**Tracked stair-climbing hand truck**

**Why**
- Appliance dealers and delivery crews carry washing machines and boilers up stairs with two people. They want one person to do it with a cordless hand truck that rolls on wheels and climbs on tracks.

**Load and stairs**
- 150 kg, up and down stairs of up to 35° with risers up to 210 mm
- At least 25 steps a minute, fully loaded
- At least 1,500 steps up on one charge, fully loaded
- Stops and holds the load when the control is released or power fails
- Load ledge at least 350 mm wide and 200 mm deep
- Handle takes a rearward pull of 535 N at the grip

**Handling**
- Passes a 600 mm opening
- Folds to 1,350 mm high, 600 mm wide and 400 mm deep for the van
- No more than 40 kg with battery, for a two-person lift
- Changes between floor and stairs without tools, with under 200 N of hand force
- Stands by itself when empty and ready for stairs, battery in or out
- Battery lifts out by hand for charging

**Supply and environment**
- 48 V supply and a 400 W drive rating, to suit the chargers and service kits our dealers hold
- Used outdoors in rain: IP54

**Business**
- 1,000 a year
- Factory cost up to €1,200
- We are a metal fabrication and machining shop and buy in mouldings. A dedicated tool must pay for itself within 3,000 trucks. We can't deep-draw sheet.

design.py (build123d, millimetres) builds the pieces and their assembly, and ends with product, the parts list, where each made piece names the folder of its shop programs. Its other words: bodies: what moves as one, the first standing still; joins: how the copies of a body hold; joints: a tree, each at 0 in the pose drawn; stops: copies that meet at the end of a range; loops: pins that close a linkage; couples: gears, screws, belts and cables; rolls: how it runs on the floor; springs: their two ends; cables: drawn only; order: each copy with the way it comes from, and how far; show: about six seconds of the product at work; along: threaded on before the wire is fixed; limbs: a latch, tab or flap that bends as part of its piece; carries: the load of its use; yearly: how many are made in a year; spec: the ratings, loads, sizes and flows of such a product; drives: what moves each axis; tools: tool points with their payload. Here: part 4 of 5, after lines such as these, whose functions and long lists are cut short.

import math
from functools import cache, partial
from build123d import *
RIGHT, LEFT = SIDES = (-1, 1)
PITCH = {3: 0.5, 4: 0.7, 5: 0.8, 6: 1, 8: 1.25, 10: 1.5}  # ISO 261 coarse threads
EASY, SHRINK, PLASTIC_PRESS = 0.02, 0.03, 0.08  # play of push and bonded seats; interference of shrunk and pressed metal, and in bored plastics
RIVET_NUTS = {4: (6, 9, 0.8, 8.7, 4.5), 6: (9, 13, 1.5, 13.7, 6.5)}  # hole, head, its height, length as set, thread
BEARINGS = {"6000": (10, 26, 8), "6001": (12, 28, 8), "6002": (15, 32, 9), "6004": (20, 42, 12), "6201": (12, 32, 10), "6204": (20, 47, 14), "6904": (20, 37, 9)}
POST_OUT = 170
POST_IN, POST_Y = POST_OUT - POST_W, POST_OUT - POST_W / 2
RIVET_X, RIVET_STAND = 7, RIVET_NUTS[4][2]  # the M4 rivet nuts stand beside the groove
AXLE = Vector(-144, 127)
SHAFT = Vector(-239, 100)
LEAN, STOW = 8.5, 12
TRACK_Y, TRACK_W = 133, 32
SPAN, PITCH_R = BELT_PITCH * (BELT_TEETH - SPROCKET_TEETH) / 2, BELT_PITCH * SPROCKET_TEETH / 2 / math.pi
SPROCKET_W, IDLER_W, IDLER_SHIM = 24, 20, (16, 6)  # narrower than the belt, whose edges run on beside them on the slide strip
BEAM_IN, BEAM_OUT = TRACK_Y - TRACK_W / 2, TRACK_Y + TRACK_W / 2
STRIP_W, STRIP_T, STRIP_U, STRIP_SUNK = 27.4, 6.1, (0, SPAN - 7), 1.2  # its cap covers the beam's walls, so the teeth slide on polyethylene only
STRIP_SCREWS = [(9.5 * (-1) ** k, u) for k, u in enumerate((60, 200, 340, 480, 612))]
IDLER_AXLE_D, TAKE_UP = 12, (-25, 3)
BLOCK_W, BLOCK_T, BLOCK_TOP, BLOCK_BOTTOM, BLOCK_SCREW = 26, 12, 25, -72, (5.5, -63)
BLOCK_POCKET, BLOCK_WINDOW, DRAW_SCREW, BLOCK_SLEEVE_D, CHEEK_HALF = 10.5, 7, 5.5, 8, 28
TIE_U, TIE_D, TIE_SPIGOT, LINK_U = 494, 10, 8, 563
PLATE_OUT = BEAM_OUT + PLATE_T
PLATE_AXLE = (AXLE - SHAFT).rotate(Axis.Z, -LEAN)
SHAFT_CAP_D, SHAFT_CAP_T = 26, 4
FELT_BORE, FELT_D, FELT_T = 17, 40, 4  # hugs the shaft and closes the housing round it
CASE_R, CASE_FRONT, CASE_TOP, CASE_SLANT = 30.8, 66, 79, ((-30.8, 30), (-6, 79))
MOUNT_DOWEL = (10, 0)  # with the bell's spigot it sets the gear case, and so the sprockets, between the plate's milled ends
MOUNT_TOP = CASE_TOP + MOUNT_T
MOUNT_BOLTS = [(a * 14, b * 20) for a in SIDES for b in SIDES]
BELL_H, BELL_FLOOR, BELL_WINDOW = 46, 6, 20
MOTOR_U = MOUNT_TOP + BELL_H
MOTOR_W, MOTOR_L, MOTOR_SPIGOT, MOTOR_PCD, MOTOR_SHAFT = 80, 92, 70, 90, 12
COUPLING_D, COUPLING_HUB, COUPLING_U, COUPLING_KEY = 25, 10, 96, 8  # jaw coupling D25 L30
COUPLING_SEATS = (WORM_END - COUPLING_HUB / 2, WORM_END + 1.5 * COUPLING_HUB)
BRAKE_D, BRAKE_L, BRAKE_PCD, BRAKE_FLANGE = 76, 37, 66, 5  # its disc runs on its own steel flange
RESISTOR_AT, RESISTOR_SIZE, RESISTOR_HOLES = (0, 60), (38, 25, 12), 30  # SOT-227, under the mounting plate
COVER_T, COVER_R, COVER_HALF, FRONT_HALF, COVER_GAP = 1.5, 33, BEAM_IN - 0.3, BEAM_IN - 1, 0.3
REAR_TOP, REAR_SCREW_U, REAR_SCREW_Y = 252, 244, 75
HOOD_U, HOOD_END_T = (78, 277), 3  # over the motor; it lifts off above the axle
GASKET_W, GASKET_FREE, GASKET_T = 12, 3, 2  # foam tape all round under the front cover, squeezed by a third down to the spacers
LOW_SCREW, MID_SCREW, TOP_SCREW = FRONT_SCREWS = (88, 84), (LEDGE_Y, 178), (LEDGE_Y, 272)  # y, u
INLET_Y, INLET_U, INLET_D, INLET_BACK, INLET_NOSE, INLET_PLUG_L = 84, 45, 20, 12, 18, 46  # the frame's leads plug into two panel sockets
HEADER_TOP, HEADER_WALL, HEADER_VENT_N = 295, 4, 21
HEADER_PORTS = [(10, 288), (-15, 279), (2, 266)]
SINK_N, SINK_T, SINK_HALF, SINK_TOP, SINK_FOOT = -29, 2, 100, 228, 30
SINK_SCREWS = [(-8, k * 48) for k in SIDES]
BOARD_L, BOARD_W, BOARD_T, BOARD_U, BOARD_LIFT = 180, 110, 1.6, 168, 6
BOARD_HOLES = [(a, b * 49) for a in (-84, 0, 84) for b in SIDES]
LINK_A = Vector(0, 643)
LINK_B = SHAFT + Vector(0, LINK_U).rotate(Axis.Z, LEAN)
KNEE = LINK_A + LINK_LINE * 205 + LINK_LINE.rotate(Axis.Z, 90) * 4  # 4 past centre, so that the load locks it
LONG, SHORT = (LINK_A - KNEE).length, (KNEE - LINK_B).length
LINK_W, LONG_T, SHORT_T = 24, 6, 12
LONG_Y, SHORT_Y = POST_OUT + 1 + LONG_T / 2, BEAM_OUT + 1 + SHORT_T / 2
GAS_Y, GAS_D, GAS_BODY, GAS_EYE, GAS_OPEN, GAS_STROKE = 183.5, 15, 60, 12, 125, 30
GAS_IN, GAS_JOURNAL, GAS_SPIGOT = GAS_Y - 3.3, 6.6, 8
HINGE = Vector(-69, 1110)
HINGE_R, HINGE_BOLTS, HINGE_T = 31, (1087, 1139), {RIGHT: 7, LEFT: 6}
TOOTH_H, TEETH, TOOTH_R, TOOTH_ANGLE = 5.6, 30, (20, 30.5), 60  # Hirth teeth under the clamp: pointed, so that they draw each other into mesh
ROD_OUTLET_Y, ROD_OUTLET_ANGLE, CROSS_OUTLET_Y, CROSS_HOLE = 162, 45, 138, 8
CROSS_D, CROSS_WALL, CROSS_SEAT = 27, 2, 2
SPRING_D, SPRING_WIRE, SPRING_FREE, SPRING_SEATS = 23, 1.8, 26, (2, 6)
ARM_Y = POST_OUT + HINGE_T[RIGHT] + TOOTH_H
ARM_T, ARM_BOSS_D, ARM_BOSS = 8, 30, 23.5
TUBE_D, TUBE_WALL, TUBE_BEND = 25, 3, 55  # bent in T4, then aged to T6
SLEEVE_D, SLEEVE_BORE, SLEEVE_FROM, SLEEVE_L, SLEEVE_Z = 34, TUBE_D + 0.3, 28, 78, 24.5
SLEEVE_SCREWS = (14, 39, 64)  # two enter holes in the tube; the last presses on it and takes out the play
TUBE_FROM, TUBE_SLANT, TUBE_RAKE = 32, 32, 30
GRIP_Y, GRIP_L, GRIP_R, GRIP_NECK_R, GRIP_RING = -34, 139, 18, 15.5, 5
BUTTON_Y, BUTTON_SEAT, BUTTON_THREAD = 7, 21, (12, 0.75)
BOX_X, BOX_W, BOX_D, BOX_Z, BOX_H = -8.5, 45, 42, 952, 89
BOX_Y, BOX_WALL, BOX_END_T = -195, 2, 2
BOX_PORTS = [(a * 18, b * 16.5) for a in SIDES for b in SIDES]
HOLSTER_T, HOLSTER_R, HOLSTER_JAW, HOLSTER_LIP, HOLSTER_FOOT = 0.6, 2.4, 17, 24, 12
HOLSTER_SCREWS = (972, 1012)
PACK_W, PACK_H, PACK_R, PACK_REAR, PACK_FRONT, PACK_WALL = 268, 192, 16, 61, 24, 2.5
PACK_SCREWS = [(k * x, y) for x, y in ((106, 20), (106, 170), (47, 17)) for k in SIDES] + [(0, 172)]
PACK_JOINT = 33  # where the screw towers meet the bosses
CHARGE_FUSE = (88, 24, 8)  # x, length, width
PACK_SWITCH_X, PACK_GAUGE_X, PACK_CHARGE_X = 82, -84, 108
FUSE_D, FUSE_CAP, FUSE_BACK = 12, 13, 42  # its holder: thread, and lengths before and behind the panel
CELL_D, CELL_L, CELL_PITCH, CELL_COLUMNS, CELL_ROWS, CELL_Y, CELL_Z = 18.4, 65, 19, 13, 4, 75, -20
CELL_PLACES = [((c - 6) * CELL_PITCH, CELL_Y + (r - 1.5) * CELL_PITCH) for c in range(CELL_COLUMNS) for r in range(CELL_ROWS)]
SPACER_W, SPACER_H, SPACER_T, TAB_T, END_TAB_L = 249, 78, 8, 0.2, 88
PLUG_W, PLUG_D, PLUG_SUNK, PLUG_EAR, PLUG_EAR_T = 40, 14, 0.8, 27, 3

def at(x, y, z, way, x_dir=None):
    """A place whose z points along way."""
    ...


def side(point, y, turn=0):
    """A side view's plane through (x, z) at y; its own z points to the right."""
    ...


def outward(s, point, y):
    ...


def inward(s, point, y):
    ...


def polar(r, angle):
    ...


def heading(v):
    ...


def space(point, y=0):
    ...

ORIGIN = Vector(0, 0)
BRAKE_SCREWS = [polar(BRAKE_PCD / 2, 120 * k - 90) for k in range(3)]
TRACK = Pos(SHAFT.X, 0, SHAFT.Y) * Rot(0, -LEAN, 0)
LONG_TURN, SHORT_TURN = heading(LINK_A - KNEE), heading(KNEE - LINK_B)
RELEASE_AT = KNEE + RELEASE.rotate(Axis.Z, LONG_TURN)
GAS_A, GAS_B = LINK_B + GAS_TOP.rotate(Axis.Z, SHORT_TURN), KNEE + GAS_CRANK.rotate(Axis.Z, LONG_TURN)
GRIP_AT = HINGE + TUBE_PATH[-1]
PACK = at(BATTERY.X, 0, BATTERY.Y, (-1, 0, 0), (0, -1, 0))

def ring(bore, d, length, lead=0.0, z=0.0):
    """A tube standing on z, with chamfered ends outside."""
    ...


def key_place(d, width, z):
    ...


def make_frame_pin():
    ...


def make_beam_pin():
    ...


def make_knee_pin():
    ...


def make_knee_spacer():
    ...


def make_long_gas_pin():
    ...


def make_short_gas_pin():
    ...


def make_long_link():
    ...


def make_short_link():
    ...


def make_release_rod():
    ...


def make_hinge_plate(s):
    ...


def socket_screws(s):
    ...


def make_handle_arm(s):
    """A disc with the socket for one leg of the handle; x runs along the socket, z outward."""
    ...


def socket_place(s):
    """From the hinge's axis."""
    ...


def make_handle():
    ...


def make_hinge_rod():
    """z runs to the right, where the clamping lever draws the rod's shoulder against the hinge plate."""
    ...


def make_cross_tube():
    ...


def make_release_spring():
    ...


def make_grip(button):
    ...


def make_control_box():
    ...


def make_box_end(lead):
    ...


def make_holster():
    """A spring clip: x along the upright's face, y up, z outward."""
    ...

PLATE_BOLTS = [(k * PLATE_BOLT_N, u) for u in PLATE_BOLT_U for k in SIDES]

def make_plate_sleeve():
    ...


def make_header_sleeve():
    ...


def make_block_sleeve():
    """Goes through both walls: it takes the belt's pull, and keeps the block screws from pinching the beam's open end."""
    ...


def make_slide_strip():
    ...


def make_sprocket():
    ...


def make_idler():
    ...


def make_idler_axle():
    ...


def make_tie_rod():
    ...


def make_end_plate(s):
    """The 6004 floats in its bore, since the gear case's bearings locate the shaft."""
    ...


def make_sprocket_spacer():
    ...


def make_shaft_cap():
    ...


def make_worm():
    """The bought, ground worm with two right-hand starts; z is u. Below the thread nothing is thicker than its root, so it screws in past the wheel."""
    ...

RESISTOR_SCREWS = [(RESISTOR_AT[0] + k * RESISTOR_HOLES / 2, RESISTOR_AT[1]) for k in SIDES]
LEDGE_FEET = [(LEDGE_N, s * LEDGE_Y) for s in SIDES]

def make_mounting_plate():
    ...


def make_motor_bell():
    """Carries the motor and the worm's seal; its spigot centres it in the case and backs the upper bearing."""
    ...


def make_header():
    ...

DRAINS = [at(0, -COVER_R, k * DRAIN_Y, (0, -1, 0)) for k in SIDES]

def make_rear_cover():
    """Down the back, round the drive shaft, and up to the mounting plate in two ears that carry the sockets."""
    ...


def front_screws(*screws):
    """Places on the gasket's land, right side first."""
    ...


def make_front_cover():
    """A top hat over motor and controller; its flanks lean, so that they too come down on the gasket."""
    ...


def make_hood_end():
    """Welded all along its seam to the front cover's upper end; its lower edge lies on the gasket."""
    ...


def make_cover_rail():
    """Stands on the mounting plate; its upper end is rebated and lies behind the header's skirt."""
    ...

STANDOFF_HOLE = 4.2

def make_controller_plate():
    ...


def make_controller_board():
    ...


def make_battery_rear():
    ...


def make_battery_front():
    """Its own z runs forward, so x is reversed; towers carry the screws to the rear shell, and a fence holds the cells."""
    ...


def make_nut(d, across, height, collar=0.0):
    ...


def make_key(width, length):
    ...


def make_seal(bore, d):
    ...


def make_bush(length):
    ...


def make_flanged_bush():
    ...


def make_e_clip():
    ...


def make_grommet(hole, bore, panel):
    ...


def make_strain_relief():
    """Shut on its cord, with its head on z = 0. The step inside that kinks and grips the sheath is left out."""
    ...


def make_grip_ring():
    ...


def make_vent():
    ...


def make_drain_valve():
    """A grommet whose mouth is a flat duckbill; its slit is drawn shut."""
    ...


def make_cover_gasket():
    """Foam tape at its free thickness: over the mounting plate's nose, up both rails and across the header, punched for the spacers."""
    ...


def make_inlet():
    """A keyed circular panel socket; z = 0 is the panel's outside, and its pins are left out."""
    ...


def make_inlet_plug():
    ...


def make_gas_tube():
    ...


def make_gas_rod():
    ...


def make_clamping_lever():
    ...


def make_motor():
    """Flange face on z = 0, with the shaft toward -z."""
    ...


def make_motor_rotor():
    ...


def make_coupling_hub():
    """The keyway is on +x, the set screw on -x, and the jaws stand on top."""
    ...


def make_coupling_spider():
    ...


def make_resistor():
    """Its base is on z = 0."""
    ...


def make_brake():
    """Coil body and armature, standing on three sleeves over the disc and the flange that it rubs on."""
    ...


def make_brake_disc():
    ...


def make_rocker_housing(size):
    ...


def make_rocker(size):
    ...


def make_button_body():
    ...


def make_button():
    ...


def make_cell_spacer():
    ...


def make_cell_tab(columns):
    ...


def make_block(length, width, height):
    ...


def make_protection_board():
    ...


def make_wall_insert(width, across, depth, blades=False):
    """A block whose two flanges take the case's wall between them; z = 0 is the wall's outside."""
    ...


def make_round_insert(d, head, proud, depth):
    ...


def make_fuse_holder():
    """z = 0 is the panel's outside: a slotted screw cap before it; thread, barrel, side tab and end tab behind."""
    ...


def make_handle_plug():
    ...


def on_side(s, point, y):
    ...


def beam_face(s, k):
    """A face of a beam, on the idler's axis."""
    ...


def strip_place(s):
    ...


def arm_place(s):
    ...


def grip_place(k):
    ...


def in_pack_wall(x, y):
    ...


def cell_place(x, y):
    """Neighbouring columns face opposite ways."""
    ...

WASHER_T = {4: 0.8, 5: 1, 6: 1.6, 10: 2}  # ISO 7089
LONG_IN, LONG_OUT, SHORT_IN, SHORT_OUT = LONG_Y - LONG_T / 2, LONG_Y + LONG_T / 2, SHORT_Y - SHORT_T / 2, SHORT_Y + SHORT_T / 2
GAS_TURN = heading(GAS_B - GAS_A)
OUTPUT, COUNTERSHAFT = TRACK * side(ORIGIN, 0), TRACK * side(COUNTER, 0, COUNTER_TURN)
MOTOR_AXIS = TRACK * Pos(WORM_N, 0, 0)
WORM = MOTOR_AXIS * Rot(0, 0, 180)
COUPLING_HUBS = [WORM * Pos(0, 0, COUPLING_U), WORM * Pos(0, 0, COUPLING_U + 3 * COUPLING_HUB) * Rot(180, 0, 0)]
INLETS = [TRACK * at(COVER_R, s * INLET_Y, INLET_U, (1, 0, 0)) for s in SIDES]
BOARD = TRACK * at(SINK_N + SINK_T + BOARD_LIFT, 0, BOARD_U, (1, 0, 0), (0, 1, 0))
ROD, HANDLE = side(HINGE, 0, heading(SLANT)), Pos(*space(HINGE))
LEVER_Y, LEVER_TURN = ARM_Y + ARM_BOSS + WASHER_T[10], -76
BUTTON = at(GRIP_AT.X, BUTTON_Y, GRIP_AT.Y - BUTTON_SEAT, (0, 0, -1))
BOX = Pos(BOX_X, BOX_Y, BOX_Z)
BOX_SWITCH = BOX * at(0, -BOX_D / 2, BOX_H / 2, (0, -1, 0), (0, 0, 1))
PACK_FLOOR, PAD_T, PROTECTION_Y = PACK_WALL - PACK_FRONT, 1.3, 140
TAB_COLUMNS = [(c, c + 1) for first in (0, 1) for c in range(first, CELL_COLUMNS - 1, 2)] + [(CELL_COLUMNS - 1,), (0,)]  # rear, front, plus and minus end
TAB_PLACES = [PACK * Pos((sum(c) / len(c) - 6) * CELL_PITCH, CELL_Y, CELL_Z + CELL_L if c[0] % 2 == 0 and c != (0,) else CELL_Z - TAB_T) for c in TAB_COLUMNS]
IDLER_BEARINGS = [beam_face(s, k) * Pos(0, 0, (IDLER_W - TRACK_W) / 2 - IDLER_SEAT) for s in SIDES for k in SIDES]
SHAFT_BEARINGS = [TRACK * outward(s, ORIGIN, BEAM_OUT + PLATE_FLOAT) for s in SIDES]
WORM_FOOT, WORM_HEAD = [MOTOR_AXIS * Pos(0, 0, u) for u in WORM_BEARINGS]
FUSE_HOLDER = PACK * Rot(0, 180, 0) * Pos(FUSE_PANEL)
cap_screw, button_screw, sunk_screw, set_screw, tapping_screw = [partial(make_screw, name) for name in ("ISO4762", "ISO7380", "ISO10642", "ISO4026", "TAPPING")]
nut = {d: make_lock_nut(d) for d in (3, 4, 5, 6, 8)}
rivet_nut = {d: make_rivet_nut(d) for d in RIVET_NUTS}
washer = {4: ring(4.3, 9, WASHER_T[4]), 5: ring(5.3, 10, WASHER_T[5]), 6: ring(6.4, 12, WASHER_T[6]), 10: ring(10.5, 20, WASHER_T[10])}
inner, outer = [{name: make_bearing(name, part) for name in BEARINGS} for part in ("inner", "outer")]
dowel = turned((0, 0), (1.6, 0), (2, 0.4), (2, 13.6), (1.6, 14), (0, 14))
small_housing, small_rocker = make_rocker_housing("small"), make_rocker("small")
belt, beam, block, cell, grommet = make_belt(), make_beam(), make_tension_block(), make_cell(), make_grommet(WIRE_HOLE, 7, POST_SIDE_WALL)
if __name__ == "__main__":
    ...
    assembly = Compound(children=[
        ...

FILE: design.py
        WORM * make_worm(),  # Worm-1
        WORM_HEAD * inner["6201"],  # Worm bearing inner-1
        WORM_HEAD * outer["6201"],  # Worm bearing outer-1
        WORM_FOOT * inner["6000"],  # Worm foot bearing inner-1
        WORM_FOOT * outer["6000"],  # Worm foot bearing outer-1
        MOTOR_AXIS * at(0, 0, MOUNT_TOP, (0, 0, -1)) * make_seal(MOTOR_SHAFT, 22),  # Worm seal-1
        *[WORM * key_place(MOTOR_SHAFT, 4, u) * make_key(4, COUPLING_KEY) for u in COUPLING_SEATS],  # Coupling key
        COUPLING_HUBS[0] * make_coupling_hub(),  # Coupling-1
        COUPLING_HUBS[0] * Pos(0, 0, COUPLING_HUB) * make_coupling_spider(),  # Coupling spider-1
        COUPLING_HUBS[1] * make_coupling_hub(),  # Coupling-2
        *[place * at((EASY - MOTOR_SHAFT) / 2 - 6, 0, COUPLING_HUB / 2, (-1, 0, 0)) * set_screw(4, 6) for place in COUPLING_HUBS],  # Coupling screw
        TRACK * Pos(0, 0, CASE_TOP) * make_mounting_plate(),  # Mounting plate-1
        TRACK * Pos(*MOUNT_DOWEL, CASE_TOP - 7) * dowel,  # Case dowel-1
        *[TRACK * Pos(*p, MOUNT_TOP) * make_cover_rail() for p in LEDGE_FEET],  # Cover rail
        *[TRACK * at(*p, CASE_TOP, (0, 0, -1)) * button_screw(4, 20) for p in LEDGE_FEET],  # Rail screw
        TRACK * at(*RESISTOR_AT, CASE_TOP, (0, 0, -1), (1, 0, 0)) * make_resistor(),  # Braking resistor-1
        *[TRACK * at(*p, CASE_TOP - 2, (0, 0, -1)) * button_screw(4, 10) for p in RESISTOR_SCREWS],  # Resistor screw
        MOTOR_AXIS * Pos(0, 0, MOUNT_TOP) * make_motor_bell(),  # Motor bell-1
        *[MOTOR_AXIS * Pos(*p, MOUNT_TOP + BELL_FLOOR) * cap_screw(6, 25) for p in MOUNT_BOLTS],  # Bell screw
        MOTOR_AXIS * Pos(0, 0, MOTOR_U) * make_motor(),  # Motor-1
        WORM * Pos(0, 0, MOTOR_U) * make_motor_rotor(),  # Motor rotor-1
        *[MOTOR_AXIS * Pos(0, 0, MOTOR_U + 8) * Pos(polar(MOTOR_PCD / 2, 45 + 90 * k)) * cap_screw(5, 16) for k in range(4)],  # Motor screw
        MOTOR_AXIS * Pos(0, 0, MOTOR_U + MOTOR_L) * make_brake(),  # Brake-1
        WORM * Pos(0, 0, MOTOR_U + MOTOR_L + BRAKE_FLANGE) * make_brake_disc(),  # Brake disc-1
        *[MOTOR_AXIS * Pos(0, 0, MOTOR_U + MOTOR_L + BRAKE_L) * Pos(p) * cap_screw(4, 45) for p in BRAKE_SCREWS],  # Brake screw

        TRACK * make_controller_plate(),  # Controller plate-1
        *[TRACK * Pos(*p, MOUNT_TOP + SINK_T) * button_screw(5, 10) for p in SINK_SCREWS],  # Controller plate screw
        *[BOARD * Pos(*p, -SINK_T - BOARD_LIFT) * ring(3, STANDOFF_HOLE, SINK_T + BOARD_LIFT) for p in BOARD_HOLES],  # Standoff
        BOARD * make_controller_board(),  # Controller board-1
        *[BOARD * Pos(*p, BOARD_T) * button_screw(3, 6) for p in BOARD_HOLES],  # Board screw
        OUTPUT * make_header(),  # Header-1
        *[TRACK * outward(s, p, BEAM_IN) * make_header_sleeve() for s in SIDES for p in HEADER_PORTS],  # Header sleeve
        *[TRACK * outward(s, p, BEAM_OUT) * washer[4] for s in SIDES for p in HEADER_PORTS],  # Header washer
        *[TRACK * outward(s, p, BEAM_OUT + WASHER_T[4]) * button_screw(4, 45) for s in SIDES for p in HEADER_PORTS],  # Header screw
        TRACK * Pos(HEADER_VENT_N, 0, HEADER_TOP) * make_vent(),  # Vent-1
        OUTPUT * make_rear_cover(),  # Rear cover-1
        *[TRACK * at(-COVER_R, k * REAR_SCREW_Y, REAR_SCREW_U, (-1, 0, 0)) * button_screw(4, 6) for k in (-1, 0, 1)],  # Rear cover screw
        *[OUTPUT * place * make_drain_valve() for place in DRAINS],  # Drain valve
        TRACK * make_cover_gasket(),  # Cover gasket-1
        *[TRACK * place * ring(4.3, 7, GASKET_T) for place in front_screws(*FRONT_SCREWS)],  # Cover spacer
        TRACK * make_front_cover(),  # Front cover-1
        TRACK * Pos(0, 0, HOOD_U[1]) * make_hood_end(),  # Hood end-1
        *[TRACK * place * Pos(0, 0, GASKET_T + COVER_T) * button_screw(4, 12) for place in front_screws(LOW_SCREW, MID_SCREW)],  # Front cover screw
        *[TRACK * place * Pos(0, 0, GASKET_T + COVER_T) * button_screw(4, 16) for place in front_screws(TOP_SCREW)],  # Top cover screw
        INLETS[0] * make_inlet(),  # Power inlet-1
        INLETS[1] * make_inlet(),  # Signal inlet-1
        *[place * at(0, 0, -COVER_T, (0, 0, -1)) * make_nut(INLET_D, 24, 4) for place in INLETS],  # Inlet nut
        INLETS[0] * make_inlet_plug(),  # Power plug-1
        INLETS[1] * make_inlet_plug(),  # Signal plug-1

        *[TRACK * on_side(s, ORIGIN, TRACK_Y) * beam for s in SIDES],  # Beam
        *[TRACK * inward(s, ORIGIN, BEAM_IN) * ring(FELT_BORE, FELT_D, FELT_T) for s in SIDES],  # Felt ring
        *[TRACK * on_side(s, ORIGIN, TRACK_Y) * belt for s in SIDES],  # Belt
        *[strip_place(s) * make_slide_strip() for s in SIDES],  # Slide strip
        *[strip_place(s) * Pos(*p, STRIP_T - STRIP_SUNK) * sunk_screw(4, 10) for s in SIDES for p in STRIP_SCREWS],  # Strip screw
        *[TRACK * on_side(s, ORIGIN, TRACK_Y) * make_sprocket() for s in SIDES],  # Sprocket
        *[TRACK * outward(s, ORIGIN, TRACK_Y + SPROCKET_W / 2) * make_sprocket_spacer() for s in SIDES],  # Sprocket spacer
        *[TRACK * on_side(s, (0, SPAN), TRACK_Y) * make_idler() for s in SIDES],  # Idler
        *[place * inner["6001"] for place in IDLER_BEARINGS],  # Idler bearing inner
        *[place * outer["6001"] for place in IDLER_BEARINGS],  # Idler bearing outer
        *[place * ring(IDLER_AXLE_D + 0.1, *IDLER_SHIM, 0.3, z=BEARINGS["6001"][2]) for place in IDLER_BEARINGS],  # Idler shim
        *[TRACK * on_side(s, (0, SPAN), TRACK_Y) * make_idler_axle() for s in SIDES],  # Idler axle
        *[beam_face(s, k) * block for s in SIDES for k in SIDES],  # Tension block
        *[beam_face(s, k) * Pos(*BLOCK_SCREW, -TRACK_W) * make_block_sleeve() for s in SIDES for k in SIDES],  # Block sleeve
        *[beam_face(s, k) * Pos(*BLOCK_SCREW, BLOCK_T) * sunk_screw(5, 55) for s in SIDES for k in SIDES],  # Block screw
        *[beam_face(s, k) * at(0, BLOCK_TOP, DRAW_SCREW, (0, 1, 0)) * button_screw(5, 55) for s in SIDES for k in SIDES],  # Draw screw
        TRACK * side((0, TIE_U), 0) * make_tie_rod(),  # Tie rod-1
        *[TRACK * outward(s, (0, TIE_U), BEAM_OUT) * washer[5] for s in SIDES],  # Tie rod washer
        *[TRACK * outward(s, (0, TIE_U), BEAM_OUT + WASHER_T[5]) * button_screw(5, 10) for s in SIDES],  # Tie rod screw
        TRACK * on_side(RIGHT, ORIGIN, BEAM_OUT) * make_end_plate(RIGHT),  # Right end plate-1
        TRACK * on_side(LEFT, ORIGIN, BEAM_OUT) * make_end_plate(LEFT),  # Left end plate-1
        *[place * inner["6004"] for place in SHAFT_BEARINGS],  # Shaft bearing inner
        *[place * outer["6004"] for place in SHAFT_BEARINGS],  # Shaft bearing outer
        *[place * Pos(0, 0, BEARINGS["6004"][2]) * make_shaft_cap() for place in SHAFT_BEARINGS],  # Shaft cap
        *[place * Pos(0, 0, BEARINGS["6004"][2] + SHAFT_CAP_T) * sunk_screw(6, 16) for place in SHAFT_BEARINGS],  # Shaft cap screw
        *[TRACK * outward(s, PLATE_AXLE, PLATE_OUT) * make_flanged_bush() for s in SIDES],  # Fold bush
        *[TRACK * outward(s, p, BEAM_IN) * make_plate_sleeve() for s in SIDES for p in PLATE_BOLTS],  # Plate sleeve
        *[TRACK * outward(s, p, PLATE_OUT) * button_screw(6, 60) for s in SIDES for p in PLATE_BOLTS[:2]],  # End plate bolt
        *[TRACK * inward(s, p, BEAM_IN) * ring(6.4, 18, WASHER_T[6]) for s in SIDES for p in PLATE_BOLTS[:2]],  # End plate washer
        *[TRACK * inward(s, p, BEAM_IN - WASHER_T[6]) * nut[6] for s in SIDES for p in PLATE_BOLTS[:2]],  # End plate nut
        *[TRACK * outward(s, p, PLATE_OUT) * button_screw(6, 60) for s in SIDES for p in PLATE_BOLTS[2:]],  # End plate screw

        *[side(KNEE, s * LONG_Y, LONG_TURN) * make_long_link() for s in SIDES],  # Long link
        *[side(LINK_B, s * SHORT_Y, SHORT_TURN) * make_short_link() for s in SIDES],  # Short link
        *[outward(s, LINK_A, LONG_IN) * make_bush(LONG_T) for s in SIDES],  # Long link bush
        *[outward(s, p, SHORT_IN) * make_bush(SHORT_T) for s in SIDES for p in (LINK_B, KNEE)],  # Short link bush
        *[outward(s, LINK_A, POST_OUT) * make_frame_pin() for s in SIDES],  # Frame pin
        *[outward(s, LINK_B, BEAM_OUT) * make_beam_pin() for s in SIDES],  # Beam pin
        *[inward(s, KNEE, LONG_IN) * make_knee_pin() for s in SIDES],  # Knee pin
        *[outward(s, KNEE, SHORT_OUT) * make_knee_spacer() for s in SIDES],  # Knee spacer
        *[outward(s, p, y) * ring(12, 18, 1) for s in SIDES for p, y in ((LINK_A, POST_OUT), (LINK_B, BEAM_OUT))],  # Link shim
        *[place * washer[6] for s in SIDES for place in (inward(s, LINK_A, POST_IN), inward(s, LINK_B, BEAM_IN), outward(s, KNEE, LONG_OUT))],  # Pin washer
        *[place * Pos(0, 0, WASHER_T[6]) * button_screw(6, 12) for s in SIDES for place in (inward(s, LINK_A, POST_IN), inward(s, LINK_B, BEAM_IN), outward(s, KNEE, LONG_OUT))],  # Pin screw
        side(RELEASE_AT, 0) * make_release_rod(),  # Release rod-1
        *[outward(s, RELEASE_AT, LONG_OUT) * washer[5] for s in SIDES],  # Release rod washer
        *[outward(s, RELEASE_AT, LONG_OUT + WASHER_T[5]) * button_screw(5, 10) for s in SIDES],  # Release rod screw
        *[side(GAS_A, s * GAS_Y, GAS_TURN) * make_gas_tube() for s in SIDES],  # Gas spring tube
        *[side(GAS_B, s * GAS_Y, GAS_TURN) * make_gas_rod() for s in SIDES],  # Gas spring rod
        *[outward(s, GAS_A, SHORT_OUT) * make_long_gas_pin() for s in SIDES],  # Long gas pin
        *[outward(s, GAS_B, LONG_OUT) * make_short_gas_pin() for s in SIDES],  # Short gas pin
        *[at(p.X, s * (GAS_IN + GAS_JOURNAL), p.Y, (0, s, 0), (s, 0, 0)) * make_e_clip() for s in SIDES for p in (GAS_A, GAS_B)],  # Gas pin clip

        on_side(RIGHT, HINGE, POST_OUT) * make_hinge_plate(RIGHT),  # Right hinge plate-1
        on_side(LEFT, HINGE, POST_OUT) * make_hinge_plate(LEFT),  # Left hinge plate-1
        *[outward(RIGHT, (0, z), POST_OUT + HINGE_T[RIGHT]) * button_screw(8, 40) for z in HINGE_BOLTS],  # Hinge bolt
        *[outward(LEFT, (0, z), POST_OUT + HINGE_T[LEFT]) * sunk_screw(8, 40) for z in HINGE_BOLTS],  # Hinge screw
        *[inward(s, (0, z), POST_IN) * nut[8] for s in SIDES for z in HINGE_BOLTS],  # Hinge nut
        side(HINGE, 0) * make_cross_tube(),  # Cross tube-1
        at(HINGE.X + CROSS_D / 2 - 0.3, CROSS_OUTLET_Y, HINGE.Y, (1, 0, 0)) * make_grommet(CROSS_HOLE, 5, CROSS_WALL),  # Tube grommet-1
        ROD * make_hinge_rod(),  # Hinge rod-1
        outward(RIGHT, HINGE, POST_OUT + HINGE_T[RIGHT] - SPRING_SEATS[0]) * make_release_spring(),  # Release spring-1
        arm_place(RIGHT) * make_handle_arm(RIGHT),  # Right handle arm-1
        arm_place(LEFT) * make_handle_arm(LEFT),  # Left handle arm-1
        *[arm_place(s) * place * cap_screw(6, 10) for s in SIDES for place in socket_screws(s)[:2]],  # Socket screw
        *[HANDLE * socket_place(s) * at(-TUBE_D / 2 - 8, 0, SLEEVE_SCREWS[2], (-1, 0, 0)) * cap_screw(6, 8) for s in SIDES],  # Pinch screw
        HANDLE * make_handle(),  # Handle-1
        *[HANDLE * socket_place(s) * Pos(0, 0, TUBE_FROM - SLEEVE_FROM) * make_handle_plug() for s in SIDES],  # Handle plug
        outward(RIGHT, HINGE, ARM_Y + ARM_BOSS) * washer[10],  # Clamp washer-1
        side(HINGE, -LEVER_Y, LEVER_TURN) * make_clamping_lever(),  # Clamping lever-1
        grip_place(1) * make_grip(button=False),  # Upper grip-1
        grip_place(-1) * make_grip(button=True),  # Lower grip-1

        *[side(GRIP_AT, GRIP_Y + k * (GRIP_L / 2 - GRIP_RING)) * make_grip_ring() for k in SIDES],  # Grip ring
        BUTTON * make_button_body(),  # Run switch-1
        BUTTON * make_button(),  # Run button-1

        *[outward(RIGHT, (RIVET_X, z), POST_OUT) * rivet_nut[4] for z in HOLSTER_SCREWS],  # Holster nut
        side((BOX_X, BOX_Z), -POST_OUT - RIVET_STAND) * make_holster(),  # Holster-1
        *[outward(RIGHT, (RIVET_X, z), POST_OUT + RIVET_STAND + HOLSTER_T) * button_screw(4, 10) for z in HOLSTER_SCREWS],  # Holster screw
        BOX * make_control_box(),  # Control box-1
        BOX * Pos(0, 0, -BOX_END_T) * make_box_end(lead=False),  # Box bottom-1
        BOX * Pos(0, 0, BOX_H) * make_box_end(lead=True),  # Box top-1
        *[BOX * at(*p, z, (0, 0, k)) * tapping_screw(2.9, 9.5) for k, z in ((-1, -BOX_END_T), (1, BOX_H + BOX_END_T)) for p in BOX_PORTS],  # Box screw
        BOX * Pos(0, 0, BOX_H + BOX_END_T) * make_strain_relief(),  # Box grommet-1
        BOX_SWITCH * make_rocker_housing("large"),  # Control switch-1
        BOX_SWITCH * make_rocker("large"),  # Control rocker-1

        PACK * make_battery_rear(),  # Battery rear-1
        PACK * Rot(0, 180, 0) * make_battery_front(),  # Battery front-1
        *[PACK * at(*p, PACK_JOINT - 2.5, (0, 0, -1)) * tapping_screw(3.5, 13) for p in PACK_SCREWS],  # Battery screw
        *[cell_place(*p) * cell for p in CELL_PLACES],  # Cell
        *[PACK * Pos(0, 0, z) * make_cell_spacer() for z in (CELL_Z + 1, CELL_Z + 48)],  # Cell holder
        *[place * make_cell_tab(2) for place in TAB_PLACES[:-2]],  # Cell tab
        *[place * make_cell_tab(1) for place in TAB_PLACES[-2:]],  # End tab
        *[PACK * Pos(0, CELL_Y, z) * make_block(236, 68, PAD_T) for z in (PACK_FLOOR, CELL_Z + CELL_L + TAB_T)],  # Foam pad
        PACK * Pos(0, PROTECTION_Y, PACK_FLOOR) * make_block(110, 30, 2),  # Foam tape-1
        PACK * Pos(0, PROTECTION_Y, PACK_FLOOR + 2) * make_protection_board(),  # Protection board-1
        PACK * Pos(CHARGE_FUSE[0], PROTECTION_Y, PACK_FLOOR) * make_block(*CHARGE_FUSE[1:], CHARGE_FUSE[2]),  # Charge fuse-1
        in_pack_wall(PACK_SWITCH_X, PACK_H) * small_housing,  # Battery switch-1
        in_pack_wall(PACK_SWITCH_X, PACK_H) * small_rocker,  # Battery rocker-1
        in_pack_wall(PACK_GAUGE_X, PACK_H) * make_wall_insert(30, 16, 10),  # Charge gauge-1
        in_pack_wall(PACK_CHARGE_X, PACK_H) * make_round_insert(8, 10, 1.5, 14),  # Charge socket-1
        FUSE_HOLDER * make_fuse_holder(),  # Fuse holder-1
        FUSE_HOLDER * at(0, 0, -PACK_WALL, (0, 0, -1)) * make_nut(FUSE_D, 14, 2),  # Fuse nut-1
        in_pack_wall(0, 0) * make_wall_insert(PLUG_W, PLUG_D, 16, blades=True),  # Blade socket-1
    ])


# Product

ALUMINIUM, EXTRUSION, SHEET = "aluminium 6061-T6", "aluminium 6063-T6", "aluminium 5052-H32"
FREE_STEEL, GEAR_STEEL = "free-cutting steel 11SMnPb30", "case-hardening steel 16MnCr5"
SILVER, ZINC, STEEL, BLUE, BLACK, DARK = "anodised aluminium", "zinc steel", "steel", "#173a78 plastic", "black plastic", "#3a3c40 paint"

MADE = {  # copies, material, finish
    "Right upright": (1, ALUMINIUM, SILVER), "Left upright": (1, ALUMINIUM, SILVER), "Low crossbar": (1, EXTRUSION, SILVER), "Foot crossbar": (1, EXTRUSION, SILVER),
    "Top bar": (1, EXTRUSION, SILVER), "Cap": (2, "ABS", BLUE), "Right bracket": (1, ALUMINIUM, SILVER), "Left bracket": (1, ALUMINIUM, SILVER),
    "Guard": (2, "PP", BLUE), "Dock": (1, "PA6-GF30", BLUE), "Back plate": (1, SHEET, SILVER), "Battery guide": (2, "ABS", BLUE),
    "Axle": (1, "steel C45", ZINC), "Wheel spacer": (2, ALUMINIUM, SILVER), "Bearing spacer": (2, ALUMINIUM, SILVER), "Rim half": (4, "PA6-GF30", BLUE), "Hub cap": (2, ALUMINIUM, SILVER),
    "Toe plate": (1, "structural steel S355", ZINC), "Toe lug": (2, "structural steel S355", ZINC), "Toe pin": (2, "steel C45", ZINC), "Toe bush": (2, "acetal (POM)", BLACK),
    "Gear case": (1, ALUMINIUM, "aluminium"), "Case lid": (1, ALUMINIUM, "aluminium"), "Drive shaft": (1, "steel C45", STEEL), "Output gear": (1, GEAR_STEEL, STEEL),
    "Countershaft": (1, GEAR_STEEL, STEEL), "Battery catch": (1, "stainless spring steel 301", "stainless steel"),
    "Mounting plate": (1, ALUMINIUM, "aluminium"), "Motor bell": (1, ALUMINIUM, "aluminium"), "Controller plate": (1, SHEET, "aluminium"), "Controller board": (1, "FR4", "green plastic"),
    "Header": (1, EXTRUSION, SILVER), "Rear cover": (1, SHEET, SILVER), "Front cover": (1, SHEET, SILVER), "Hood end": (1, SHEET, SILVER), "Cover rail": (2, ALUMINIUM, "aluminium"),
    "Beam": (2, EXTRUSION, SILVER), "Slide strip": (2, "HDPE", BLACK), "Sprocket": (2, "aluminium 7075-T6", "aluminium"),
    "Sprocket spacer": (2, ALUMINIUM, "aluminium"), "Idler": (2, "acetal (POM)", BLACK), "Idler axle": (2, "steel C45", "blackened steel"), "Tension block": (4, ALUMINIUM, SILVER),
    "Tie rod": (1, ALUMINIUM, SILVER), "Right end plate": (1, ALUMINIUM, DARK), "Left end plate": (1, ALUMINIUM, DARK), "Shaft cap": (2, ALUMINIUM, SILVER),
    "Long link": (2, "aluminium 7075-T6", SILVER), "Short link": (2, ALUMINIUM, SILVER), "Frame pin": (2, "steel C45", ZINC), "Beam pin": (2, "steel C45", ZINC), "Knee pin": (2, "steel C45", ZINC),
    "Knee spacer": (2, ALUMINIUM, SILVER), "Release rod": (1, FREE_STEEL, ZINC),
    "Right hinge plate": (1, ALUMINIUM, SILVER), "Left hinge plate": (1, ALUMINIUM, SILVER), "Cross tube": (1, EXTRUSION, "#173a78 paint"), "Hinge rod": (1, "alloy steel 42CrMo4", ZINC),
    "Release spring": (1, "spring steel", STEEL), "Right handle arm": (1, ALUMINIUM, SILVER), "Left handle arm": (1, ALUMINIUM, SILVER),
    "Handle": (1, ALUMINIUM, SILVER), "Upper grip": (1, "PP", BLUE), "Lower grip": (1, "PP", BLUE),
    "Holster": (1, "stainless spring steel 301", "stainless steel"), "Control box": (1, EXTRUSION, SILVER), "Box bottom": (1, SHEET, DARK), "Box top": (1, SHEET, DARK),
    "Battery rear": (1, "PC-ABS V0", BLUE), "Battery front": (1, "PC-ABS V0", BLUE),
    "Bolt sleeve": (6, FREE_STEEL, ZINC), "Hinge sleeve": (2, "steel C45", ZINC), "Header sleeve": (6, ALUMINIUM, SILVER), "Block sleeve": (4, ALUMINIUM, SILVER), "Long gas pin": (2, "steel C45", ZINC), "Short gas pin": (2, "steel C45", ZINC),
    "Plate sleeve": (8, ALUMINIUM, "aluminium"),
}

# Every screw that ends in a tapped hole or a rivet nut is set with medium thread-locker; the others have nylon-insert nuts.
STANDARD = {  # copies, standard
    "Crossbar screw": (8, "ISO4762 M6x16"), "Top bar washer": (2, "ISO7089 M6"), "Top bar screw": (2, "ISO7380 M6x25"), "Clip screw": (1, "ISO7380 M3x6"),
    "Bracket bolt": (4, "ISO7380 M8x35"), "Bracket nut": (4, "ISO7040 M8"), "Guard screw": (4, "ISO7380 M4x12"),
    "Dock bolt": (4, "ISO4762 M4x12"), "Dock washer": (4, "ISO7089 M4"), "Dock nut": (4, "ISO10511 M4"), "Guide screw": (4, "ISO7380 M4x16"), "Axle set screw": (2, "ISO4026 M5x12"),
    "Wheel bearing inner": (4, "BEARING 6204"), "Wheel bearing outer": (4, "BEARING 6204"), "Rim bolt": (10, "ISO4762 M5x70"), "Rim nut": (10, "ISO7040 M5"), "Hub screw": (2, "ISO10642 M8x20"),
    "Catch screw": (2, "ISO7380 M4x10"), "Resistor screw": (2, "ISO7380 M4x10"), "Toe pin washer": (2, "ISO7089 M6"), "Toe pin screw": (2, "ISO7380 M6x12"),
    "Lid screw": (6, "ISO4762 M4x16"), "Lid dowel": (2, "ISO2338 4x14"), "Case dowel": (1, "ISO2338 4x14"), "Counter bearing inner": (2, "BEARING 6002"), "Counter bearing outer": (2, "BEARING 6002"),
    "Worm bearing inner": (1, "BEARING 6201"), "Worm bearing outer": (1, "BEARING 6201"), "Worm foot bearing inner": (1, "BEARING 6000"), "Worm foot bearing outer": (1, "BEARING 6000"),
    "Coupling screw": (2, "ISO4026 M4x6"), "Bell screw": (4, "ISO4762 M6x25"),
    "Motor screw": (4, "ISO4762 M5x16"), "Brake screw": (3, "ISO4762 M4x45"), "Controller plate screw": (2, "ISO7380 M5x10"), "Standoff": (6, "STANDOFF M3x8"), "Board screw": (6, "ISO7380 M3x6"),
    "Header screw": (6, "ISO7380 M4x45"), "Rear cover screw": (3, "ISO7380 M4x6"), "Front cover screw": (4, "ISO7380 M4x12"), "Top cover screw": (2, "ISO7380 M4x16"), "Rail screw": (2, "ISO7380 M4x20"),
    "Strip screw": (10, "ISO10642 M4x10"), "Idler bearing inner": (4, "BEARING 6001"), "Idler bearing outer": (4, "BEARING 6001"), "Block screw": (4, "ISO10642 M5x55"), "Draw screw": (4, "ISO7380 M5x55"),
    "Tie rod washer": (2, "ISO7089 M5"), "Tie rod screw": (2, "ISO7380 M5x10"), "Shaft bearing inner": (2, "BEARING 6004"), "Shaft bearing outer": (2, "BEARING 6004"), "Shaft cap screw": (2, "ISO10642 M6x16"),
    "End plate bolt": (4, "ISO7380 M6x60"), "End plate nut": (4, "ISO7040 M6"), "End plate screw": (4, "ISO7380 M6x60"), "Pin washer": (6, "ISO7089 M6"), "Pin screw": (6, "ISO7380 M6x12"),
    "Release rod washer": (2, "ISO7089 M5"), "Release rod screw": (2, "ISO7380 M5x10"), "Hinge bolt": (2, "ISO7380 M8x40"), "Hinge screw": (2, "ISO10642 M8x40"), "Hinge nut": (4, "ISO7040 M8"),
    "Socket screw": (4, "ISO4762 M6x10"), "Pinch screw": (2, "ISO4762 M6x8"), "Clamp washer": (1, "ISO7089 M10"), "Gas pin clip": (4, "DIN6799 5"),
    "Plug screw": (2, "ISO10642 M3x10"), "Plug nut": (2, "ISO10511 M3"), "Rim washer": (20, "ISO7089 M5"), "Header washer": (6, "ISO7089 M4"),
    "Holster screw": (2, "ISO7380 M4x10"), "Box screw": (8, "TAPPING 2.9x9.5"), "Battery screw": (7, "TAPPING 3.5x13"),
}

SMALL_SWITCH = "sealed snap-in rocker switch, IP65, 6 A, for a 19.2 x 13 opening"
LARGE_SWITCH = "sealed snap-in rocker switch, (on)-off-(on), 16 A, for a 28.5 x 22 opening"
PUSH_BUTTON = "domed momentary push button with changeover contact, IP67, 2 A, M12 x 0.75"
GROMMET = "rubber grommet for a 10 mm hole, 10 x 7, 2.5 mm panel"
TYRE = "pneumatic tyre 3.00-4 with inner tube, 254 x 82, 150 kg"
MOTOR = "brushless DC motor 48 V 400 W, 3000 rpm, 1.27 N m, 80 frame, with Hall sensors and tail shaft"
BRAKE = "spring-applied brake 2 N m, 48 V, bore 10, 76 x 37, flange"
THIN_BEARING = "ball bearing 6904 2RS, 20 x 37 x 9"
GAS_SPRING = "gas spring with eyes 6/15, stroke 30, length 125, 300 N"
RIVET_NUT = "steel rivet nut M4 with flat head 9 x 0.8, for a 6 mm hole in walls to 3, as set"
SMALL_GROMMET = "rubber grommet for an 8 mm hole, 8 x 5, 2 mm panel"
STRAIN_RELIEF = "snap-in nylon strain relief bushing, cord grip for 3 to 3.5 mm round cord, 60 N, for an 8 mm hole in panels to 2.5"
TRACK_BELT = "endless timing belt 30 AT10 1620 on steel cords, 4.5 kN, with nylon-faced teeth, K8 guide and ribbed rubber tread"
WORM_SET = "worm reducer set 20:1, 33 centres, 21 N m: hardened and ground two-start worm, throated and hobbed CuSn12 wheel"
JAW_COUPLING = "jaw coupling D25 L30, 5 N m, bores 12 with keyways"

UNITS = {  # copies, name, material, finish, grams
    "Cap switch": (2, SMALL_SWITCH, "PA6", BLACK, 2.8), "Cap rocker": (2, SMALL_SWITCH, "PA6", BLACK, 0.9),
    "Battery switch": (1, SMALL_SWITCH, "PA6", BLACK, 2.8), "Battery rocker": (1, SMALL_SWITCH, "PA6", BLACK, 0.9),
    "Control switch": (1, LARGE_SWITCH, "PA6", BLACK, 11), "Control rocker": (1, LARGE_SWITCH, "PA6", BLACK, 3),
    "Run switch": (1, PUSH_BUTTON, "stainless steel 304", "blackened steel", 7), "Run button": (1, PUSH_BUTTON, "stainless steel 304", "blackened steel", 2),
    "Foot plug": (2, "rubber foot plug for 38 x 20 section", "rubber", "black rubber", 6), "Handle plug": (2, "rubber plug for 25 x 3 tube, with a 6 mm cable hole", "rubber", "black rubber", 2),
    "Low grommet": (2, GROMMET, "rubber", "black rubber", 0.3), "Top grommet": (1, GROMMET, "rubber", "black rubber", 0.3), "Branch grommet": (2, GROMMET, "rubber", "black rubber", 0.3),
    "Box grommet": (1, STRAIN_RELIEF, "PA6", BLACK, 0.5), "Cord grommet": (1, STRAIN_RELIEF, "PA6", BLACK, 0.5), "Tube grommet": (1, SMALL_GROMMET, "rubber", "black rubber", 0.2),
    "Service socket": (1, "inline circular socket, 4 poles, IP67", "PA6", BLACK, 18), "Socket clip": (1, "nylon P-clip 16 mm", "PA6", BLACK, 2),
    "Dock plug": (1, "flanged blade battery plug, 2 poles, 60 V 40 A, with potted leads", "PA6-GF30", BLACK, 18), "Blade socket": (1, "blade battery socket, 2 poles, 60 V 40 A", "PA6-GF30", BLACK, 16),
    "Tyre": (2, TYRE, "rubber", "black rubber", 900), "Inner tube": (2, TYRE, "rubber", "black rubber", 180),
    "Wave washer": (2, "wave spring washer DIN 137 B 12, 13 x 24 x 1.2, 2.5 high when free", "spring steel", ZINC, 3), "Long link bush": (2, "wrapped composite bush 12 x 14 x 6", "steel", STEEL, 2),
    "Short link bush": (4, "wrapped composite bush 12 x 14 x 12", "steel", STEEL, 4), "Fold bush": (2, "flanged composite bush 20 x 23 x 11.5, flange 30", "steel", STEEL, 12),
    "Shaft key": (3, "parallel key DIN6885 A 6 x 6 x 20, steel C45", "steel C45", STEEL, 5), "Wheel key": (1, "parallel key DIN6885 A 5 x 5 x 12, steel C45", "steel C45", STEEL, 2),
    "Coupling key": (2, "parallel key DIN6885 A 4 x 4 x 8, steel C45", "steel C45", STEEL, 1), "Felt ring": (2, "self-adhesive felt washer 17 x 40 x 4", "felt", "grey felt", 1.4),
    "Shaft circlip": (5, "shaft circlip DIN 471 20 x 1.2, groove 19 x 1.3", "spring steel", "blackened steel", 1.3), "Bearing shim": (2, "shim ring 20 x 25 x 0.8, steel", "steel", STEEL, 1.1),
    "Belt": (2, TRACK_BELT, "rubber", "black rubber", 560), "Worm": (1, WORM_SET, GEAR_STEEL, STEEL, 104), "Worm wheel": (1, WORM_SET, "phosphor bronze", "bronze", 205),
    "Coupling": (2, JAW_COUPLING, ALUMINIUM, "aluminium", 12), "Coupling spider": (1, JAW_COUPLING + ", its spider", "TPU", "#c0281e plastic", 3),
    "Braking resistor": (1, "thick-film braking resistor 22 ohm 200 W, SOT-227", "PA6-GF30", BLACK, 30),
    "Output bearing inner": (2, THIN_BEARING, "bearing steel 100Cr6", STEEL, 13), "Output bearing outer": (2, THIN_BEARING, "bearing steel 100Cr6", STEEL, 24),
    "Output seal": (2, "rotary shaft seal 20 x 35 x 7, type A, nbr", "rubber NBR", "black rubber", 7), "Worm seal": (1, "rotary shaft seal 12 x 22 x 7, type A, nbr", "rubber NBR", "black rubber", 3),
    "Wheel shim": (1, "shim ring 15 x 20 x 1, steel", "steel", STEEL, 1), "Idler shim": (4, "spacer ring 12 x 16 x 6, steel", "steel", STEEL, 4),
    "Link shim": (4, "shim ring 12 x 18 x 1, steel, DIN 988", "steel", STEEL, 1.1), "End plate washer": (4, "large or penny washer ISO7093 M6, 18 x 1.6, zinc steel", "steel", ZINC, 2.8),
    "Cover gasket": (1, "self-adhesive closed-cell EPDM foam tape 12 x 3", "foam", "black rubber", 5), "Cover spacer": (6, "spacer ring 4.3 x 7 x 2, aluminium", ALUMINIUM, "aluminium", 0.13),
    "Drain valve": (2, "rubber duckbill drain valve for an 8 mm hole, 1.5 mm panel", "rubber EPDM", "black rubber", 0.3),
    "Motor": (1, MOTOR, ALUMINIUM, "black paint", 1320), "Motor rotor": (1, MOTOR, "steel", STEEL, 480), "Brake": (1, BRAKE, "steel", ZINC, 764), "Brake disc": (1, BRAKE, "steel", STEEL, 53),
    "Vent": (1, "membrane breather plug M5, IP67", "stainless steel 304", "stainless steel", 2), "Inlet nut": (2, "panel lock nut M20 x 1", "PA6", BLACK, 1.5),
    "Power inlet": (1, "keyed circular panel socket M20, 2 poles 60 V 30 A and 5 signal poles, IP67", "PA6", BLACK, 16), "Signal inlet": (1, "keyed circular panel socket M20, 9 poles 3 A, IP67", "PA6", BLACK, 12),
    "Power plug": (1, "keyed circular cable plug, 2 poles 60 V 30 A and 5 signal poles, IP67, with cable clamp", "PA6", BLACK, 26), "Signal plug": (1, "keyed circular cable plug, 9 poles 3 A, IP67, with cable clamp", "PA6", BLACK, 22),
    "Gas spring tube": (2, GAS_SPRING, "steel", "black paint", 45), "Gas spring rod": (2, GAS_SPRING, "steel", "chrome", 23),
    "Guard nut": (4, RIVET_NUT, "steel", ZINC, 1.2), "Guide nut": (4, RIVET_NUT, "steel", ZINC, 1.2), "Holster nut": (2, RIVET_NUT, "steel", ZINC, 1.2), "Catch nut": (2, RIVET_NUT, "steel", ZINC, 1.2),
    "Top bar nut": (2, "steel rivet nut M6 with flat head, for a 9 mm hole in walls of 3 to 5.5, as set", "steel", ZINC, 4.7), "Cap pin": (2, "slotted spring pin ISO 8752 3 x 20, heavy duty, 6.32 kN", "spring steel", ZINC, 0.7),
    "Clamping lever": (1, "adjustable hand lever with M10 bush, 78 long, die-cast", "zinc", "black paint", 96),
    "Cell": (52, "lithium-ion cell 18650, 3.6 V 2.5 Ah, steel can", "steel DC01", "#2f8f5b plastic", 44),
    "Grip ring": (2, "round wire spring clip for a 35 mm shaft, wire 2.5", "spring steel", "#173a78 paint", 4), "Cell holder": (2, "cell holder for 13 x 4 cells 18650", "ABS", BLACK, 35),
    "Cell tab": (12, "nickel-plated strip for 2 x 4 cells, 0.2 thick", "steel DC01", "nickel", 3.5), "End tab": (2, "nickel-plated strip for 1 x 4 cells, 0.2 thick", "steel DC01", "nickel", 1.5),
    "Foam pad": (2, "self-adhesive foam pad 236 x 68 x 2", "foam", "black rubber", 3), "Foam tape": (1, "double-sided foam tape 110 x 30 x 2", "foam", "black rubber", 1),
    "Protection board": (1, "lithium protection board 13S 48 V 30 A, with balancing, thermistor and switch input", "FR4", "green plastic", 45),
    "Charge gauge": (1, "LED charge gauge 48 V", "PC", BLACK, 8), "Charge socket": (1, "charging socket 5.5 x 2.5, 60 V 5 A, with cap", "PA6", BLACK, 4),
    "Fuse holder": (1, "sealed panel fuse holder M12 x 1, 55 long, with 30 A fuse, 6 x 30", "PA6", BLACK, 12), "Fuse nut": (1, "thin panel nut M12x1, hexagon 14, 2 thick, brass", "brass", "nickel", 1.1),
    "Charge fuse": (1, "inline fuse 5 A 80 V, insulated, with leads", "PA6", BLACK, 3),
}


def thread(male, d, pitch, start, end, centre=ORIGIN):
    return {"male": male, "d": d, "pitch": pitch, "from": [centre.X, centre.Y, start], "to": [centre.X, centre.Y, end]}


def rivet_thread(d):
    length, threaded = RIVET_NUTS[d][3:]
    return {"threads": [thread(False, d, PITCH[d], threaded - length, -length)]}


MORE = {
    "Holster": {"flexible": True}, "Shaft circlip": {"flexible": True}, "Cap pin": {"flexible": True}, "Socket clip": {"flexible": True}, "Grip ring": {"flexible": True},
    "Battery catch": {"flexible": True},
    "Motor": {"threads": [thread(False, 4, PITCH[4], MOTOR_L, MOTOR_L - 11, p) for p in BRAKE_SCREWS]},
    "Fuse holder": {"threads": [thread(True, FUSE_D, 1, 0, -12)]}, "Fuse nut": {"threads": [thread(False, FUSE_D, 1, 0, 2)]},
    "Vent": {"threads": [thread(True, 5, PITCH[5], 0, -4)]}, "Inlet nut": {"threads": [thread(False, INLET_D, 1, 0, 4)]},
    **dict.fromkeys(("Power inlet", "Signal inlet"), {"threads": [thread(True, INLET_D, 1, 0, -8), thread(True, INLET_NOSE, 1, 3, 13)]}),
    **dict.fromkeys(("Power plug", "Signal plug"), {"threads": [thread(False, INLET_NOSE, 1, 4, 13)]}),
    "Coupling": {"threads": [{"male": False, "d": 4, "pitch": PITCH[4], "from": [-COUPLING_D / 2, 0, COUPLING_HUB / 2], "to": [-MOTOR_SHAFT / 2, 0, COUPLING_HUB / 2]}]},
    "Guard nut": rivet_thread(4), "Guide nut": rivet_thread(4), "Holster nut": rivet_thread(4), "Catch nut": rivet_thread(4), "Top bar nut": rivet_thread(6),
    "Clamping lever": {"threads": [thread(False, 10, PITCH[10], 0, 19)]}, "Run switch": {"threads": [thread(True, *BUTTON_THREAD, 0, -11)]},
}

PIECES = {name: {"folder": name.lower().replace(" ", "_"), "material": material, "finish": finish} for name, (_, material, finish) in MADE.items()}
PIECES |= {name: {"bought": standard} | ({"finish": ZINC} if standard.startswith("ISO") else {}) for name, (_, standard) in STANDARD.items()}
PIECES |= {name: {"bought": sold_as, "material": material, "finish": finish, "grams": grams} for name, (_, sold_as, material, finish, grams) in UNITS.items()}
PIECES = {name: piece | MORE.get(name, {}) for name, piece in PIECES.items()}
COUNT = {name: row[0] for name, row in (MADE | STANDARD | UNITS).items()}
HAND = {RIGHT: "right", LEFT: "left"}


def every(*names):
    return [f"{name}-{k + 1}" for name in names for k in range(COUNT[name])]


def of(s, *names):
    """The copies on one side: the right ones are numbered first."""
    return [copy for name in names for copy in (every(name)[:COUNT[name] // 2] if s == RIGHT else every(name)[COUNT[name] // 2:])]


def one(s, name, k=0):
    return f"{HAND[s].title()} {name.lower()}-1" if name not in COUNT else of(s, name)[k]


def rings(name, number):
    return [f"{name} bearing {part}-{number}" for part in ("inner", "outer")]


def on_track(n, u, y=0):
    return space(SHAFT + Vector(n, u).rotate(Axis.Z, LEAN), y)


def pin_parts(k):
    """Washer and screw of the frame pins (0), beam pins (1) or knee pins (2)."""
    return [one(s, name, k) for s in SIDES for name in ("Pin washer", "Pin screw")]


BODIES = {
    "frame": every("Right upright"),
    "tracks": every("Gear case", "Case lid", "Lid screw", "Lid dowel", "Output bearing outer", "Output seal", "Counter bearing outer", "Worm bearing outer", "Worm seal", "Mounting plate", "Motor bell",
                    "Worm foot bearing outer", "Case dowel", "Cover rail", "Rail screw", "Cover gasket", "Cover spacer", "Hood end", "Top cover screw", "Drain valve", "Plate sleeve", "End plate washer",
                    "Bell screw", "Motor", "Motor screw", "Brake", "Brake screw", "Controller plate", "Controller plate screw", "Standoff", "Controller board", "Board screw", "Header", "Header screw",
                    "Header sleeve", "Header washer", "Block sleeve", "Felt ring", "Braking resistor", "Resistor screw", "Power inlet", "Signal inlet", "Inlet nut", "Power plug", "Signal plug",
                    "Vent", "Rear cover", "Rear cover screw", "Front cover", "Front cover screw", "Beam", "Belt", "Slide strip", "Strip screw", "Idler bearing inner",
                    "Idler shim", "Idler axle", "Tension block", "Block screw", "Draw screw", "Tie rod", "Tie rod washer", "Tie rod screw", "Right end plate", "Left end plate", "Shaft bearing outer", "Fold bush",
                    "End plate bolt", "End plate nut", "End plate screw", "Beam pin") + pin_parts(1) + [one(s, "Link shim", 1) for s in SIDES],
    "drive shaft": every("Drive shaft", "Shaft key", "Shaft circlip", "Bearing shim", "Output gear", "Output bearing inner", "Sprocket", "Sprocket spacer", "Shaft bearing inner", "Shaft cap", "Shaft cap screw"),
    "countershaft": every("Countershaft", "Wheel key", "Worm wheel", "Wheel shim", "Counter bearing inner"),
    "rotor": every("Worm", "Worm bearing inner", "Worm foot bearing inner", "Coupling key", "Coupling", "Coupling spider", "Coupling screw", "Motor rotor", "Brake disc"),
    "long links": every("Long link", "Long link bush", "Knee pin", "Knee spacer", "Release rod", "Release rod washer", "Release rod screw", "Short gas pin") + pin_parts(2) + [one(s, "Gas pin clip", 1) for s in SIDES],
    "toe plate": every("Toe plate", "Toe lug", "Toe bush"),
    "hinge rod": every("Hinge rod"),
    "handle": every("Right handle arm", "Left handle arm", "Socket screw", "Pinch screw", "Handle", "Handle plug", "Clamp washer", "Upper grip", "Lower grip", "Grip ring", "Run switch"),
    "button": every("Run button"),
    "lever": every("Clamping lever"),
    "control": every("Control box", "Box bottom", "Box top", "Box screw", "Box grommet", "Control switch", "Control rocker"),
    "battery": every("Battery rear", "Battery front", "Battery screw", "Cell", "Cell holder", "Cell tab", "End tab", "Foam pad", "Foam tape", "Protection board", "Battery switch", "Battery rocker",
                     "Charge gauge", "Charge socket", "Charge fuse", "Fuse holder", "Fuse nut", "Blade socket"),
}
for s, hand in HAND.items():
    BODIES[f"{hand} wheel"] = of(s, "Rim half", "Tyre", "Inner tube", "Rim bolt", "Rim washer", "Rim nut", "Wheel bearing outer")
    BODIES[f"{hand} idler"] = of(s, "Idler", "Idler bearing outer")
    BODIES[f"{hand} short link"] = of(s, "Short link", "Short link bush", "Long gas pin") + [one(s, "Gas pin clip")]
    BODIES[f"{hand} gas tube"] = of(s, "Gas spring tube")
    BODIES[f"{hand} gas rod"] = of(s, "Gas spring rod")

# The gear case's outer rings are bonded with removable retaining compound. Its lid and bell lie on sealing compound, and it is filled with grease.
# The seams of rear cover, header and cover rails are closed with a bead of silicone, which is left out
# The battery's lapped seam, and the inserts in it, are bedded in silicone sealant.
JOINS = [["Service socket-1", "Socket clip-1", "clamp"], ["Box grommet-1", "Box top-1", "snap"], ["Control switch-1", "Control box-1", "snap"],
         ["Output bearing outer-1", "Gear case-1", "glue"], ["Output bearing outer-2", "Case lid-1", "glue"], ["Counter bearing outer-1", "Gear case-1", "glue"],
         ["Counter bearing outer-2", "Case lid-1", "glue"], ["Output seal-1", "Gear case-1", "press"], ["Output seal-2", "Case lid-1", "press"], ["Worm seal-1", "Motor bell-1", "press"],
         ["Foam pad-1", "Battery front-1", "glue"], ["Foam tape-1", "Battery front-1", "glue"], ["Protection board-1", "Foam tape-1", "glue"], ["Foam pad-2", "Cell tab-3", "glue"],
         ["Battery rear-1", "Battery front-1", "glue"], ["Charge fuse-1", "Battery front-1", "glue"], ["Cross tube-1", "Left hinge plate-1", "glue"], ["Tube grommet-1", "Cross tube-1", "snap"],
         ["Worm foot bearing inner-1", "Worm-1", "glue"], ["Worm bearing inner-1", "Worm-1", "press"], ["Hood end-1", "Front cover-1", "weld"],
         ["Top grommet-1", "Left upright-1", "snap"], ["Cord grommet-1", "Right upright-1", "snap"]]
JOINS += [["Cover gasket-1", land, "glue"] for land in every("Mounting plate", "Cover rail", "Header")] + [[copy, "Rear cover-1", "snap"] for copy in every("Drain valve")]
JOINS += [[cell, holder, "glue"] for cell in every("Cell") for holder in every("Cell holder")]
for tab, columns in zip(every("Cell tab", "End tab"), TAB_COLUMNS):
    JOINS += [[tab, f"Cell-{c * CELL_ROWS + r + 1}", "weld"] for c in columns for r in range(CELL_ROWS)]
JOINS += [[copy, "Controller plate-1", "press"] for copy in every("Standoff")]
JOINS += [[copy, "Gear case-1", "glue"] for copy in every("Worm bearing outer", "Worm foot bearing outer")]
JOINS += [[copy, "Gear case-1", "press"] for copy in every("Lid dowel", "Case dowel")] + [[copy, "Drive shaft-1", "press"] for copy in every("Output bearing inner")]
JOINS += [[copy, "Countershaft-1", "press"] for copy in every("Counter bearing inner", "Worm wheel")]
JOINS += [[copy, "Drive shaft-1", "snap"] for copy in every("Shaft circlip")] + [[copy, "Right upright-1", "crimp"] for copy in every("Holster nut", "Catch nut")]
JOINS += [[copy, "Handle-1", "press"] for copy in every("Handle plug")]
JOINS += [[copy, grip, "clamp"] for copy in every("Grip ring") for grip in every("Upper grip", "Lower grip")]
for s in SIDES:
    JOINS += [[one(s, a), one(s, b), how] for a, b, how in (
        ("Cap pin", "Cap", "press"), ("Cap switch", "Cap", "snap"), ("Foot plug", "Upright", "press"), ("Toe bush", "Toe lug", "press"),
        ("Long link bush", "Long link", "press"), ("Fold bush", "End plate", "press"),
        ("Cap pin", "Upright", "press"), ("Felt ring", "Beam", "glue"), ("Long gas pin", "Short link", "press"), ("Short gas pin", "Long link", "press"))]
    JOINS += [[copy, one(s, "Upright"), "crimp"] for copy in of(s, "Top bar nut", "Guard nut", "Guide nut")] + [[a, b, "snap"] for a, b in zip(of(s, "Gas pin clip"), of(s, "Long gas pin", "Short gas pin"))]
    JOINS += [[copy, one(s, "Upright"), "snap"] for copy in of(s, "Low grommet", "Branch grommet")] + [[copy, one(s, "Short link"), "press"] for copy in of(s, "Short link bush")]
    JOINS += [[one(s, "Toe lug"), "Toe plate-1", "weld"]]
    JOINS += [[copy, one(s, "Idler"), "press"] for copy in of(s, "Idler bearing outer")] + [[a, b, "press"] for a, b in zip(of(s, "Wheel bearing outer"), of(s, "Rim half"))]

STOWED_B = AXLE + (LINK_B - AXLE).rotate(Axis.Z, -STOW) - LINK_A
FOLD = round(heading(KNEE - LINK_A) - heading(STOWED_B) + math.degrees(math.acos((LONG**2 + STOWED_B.length**2 - SHORT**2) / (2 * LONG * STOWED_B.length))), 1)
ACROSS, UP, DOWN, FORWARD, BACK = [0, 1, 0], [0, 0, 1], [0, 0, -1], [1, 0, 0], [-1, 0, 0]
HANDLE_RANGE = [-156, 165]  # the hinge turns all round and locks every 12 degrees; the handle meets the stowed tracks and the uprights
PARTED = TOOTH_H + 0.4
LOOSENED = PARTED / PITCH[10] * 360


def hinge(name, on, moves, point, **more):
    return {"name": name, "type": "hinge", "on": on, "moves": moves, "at": point, "axis": ACROSS} | more
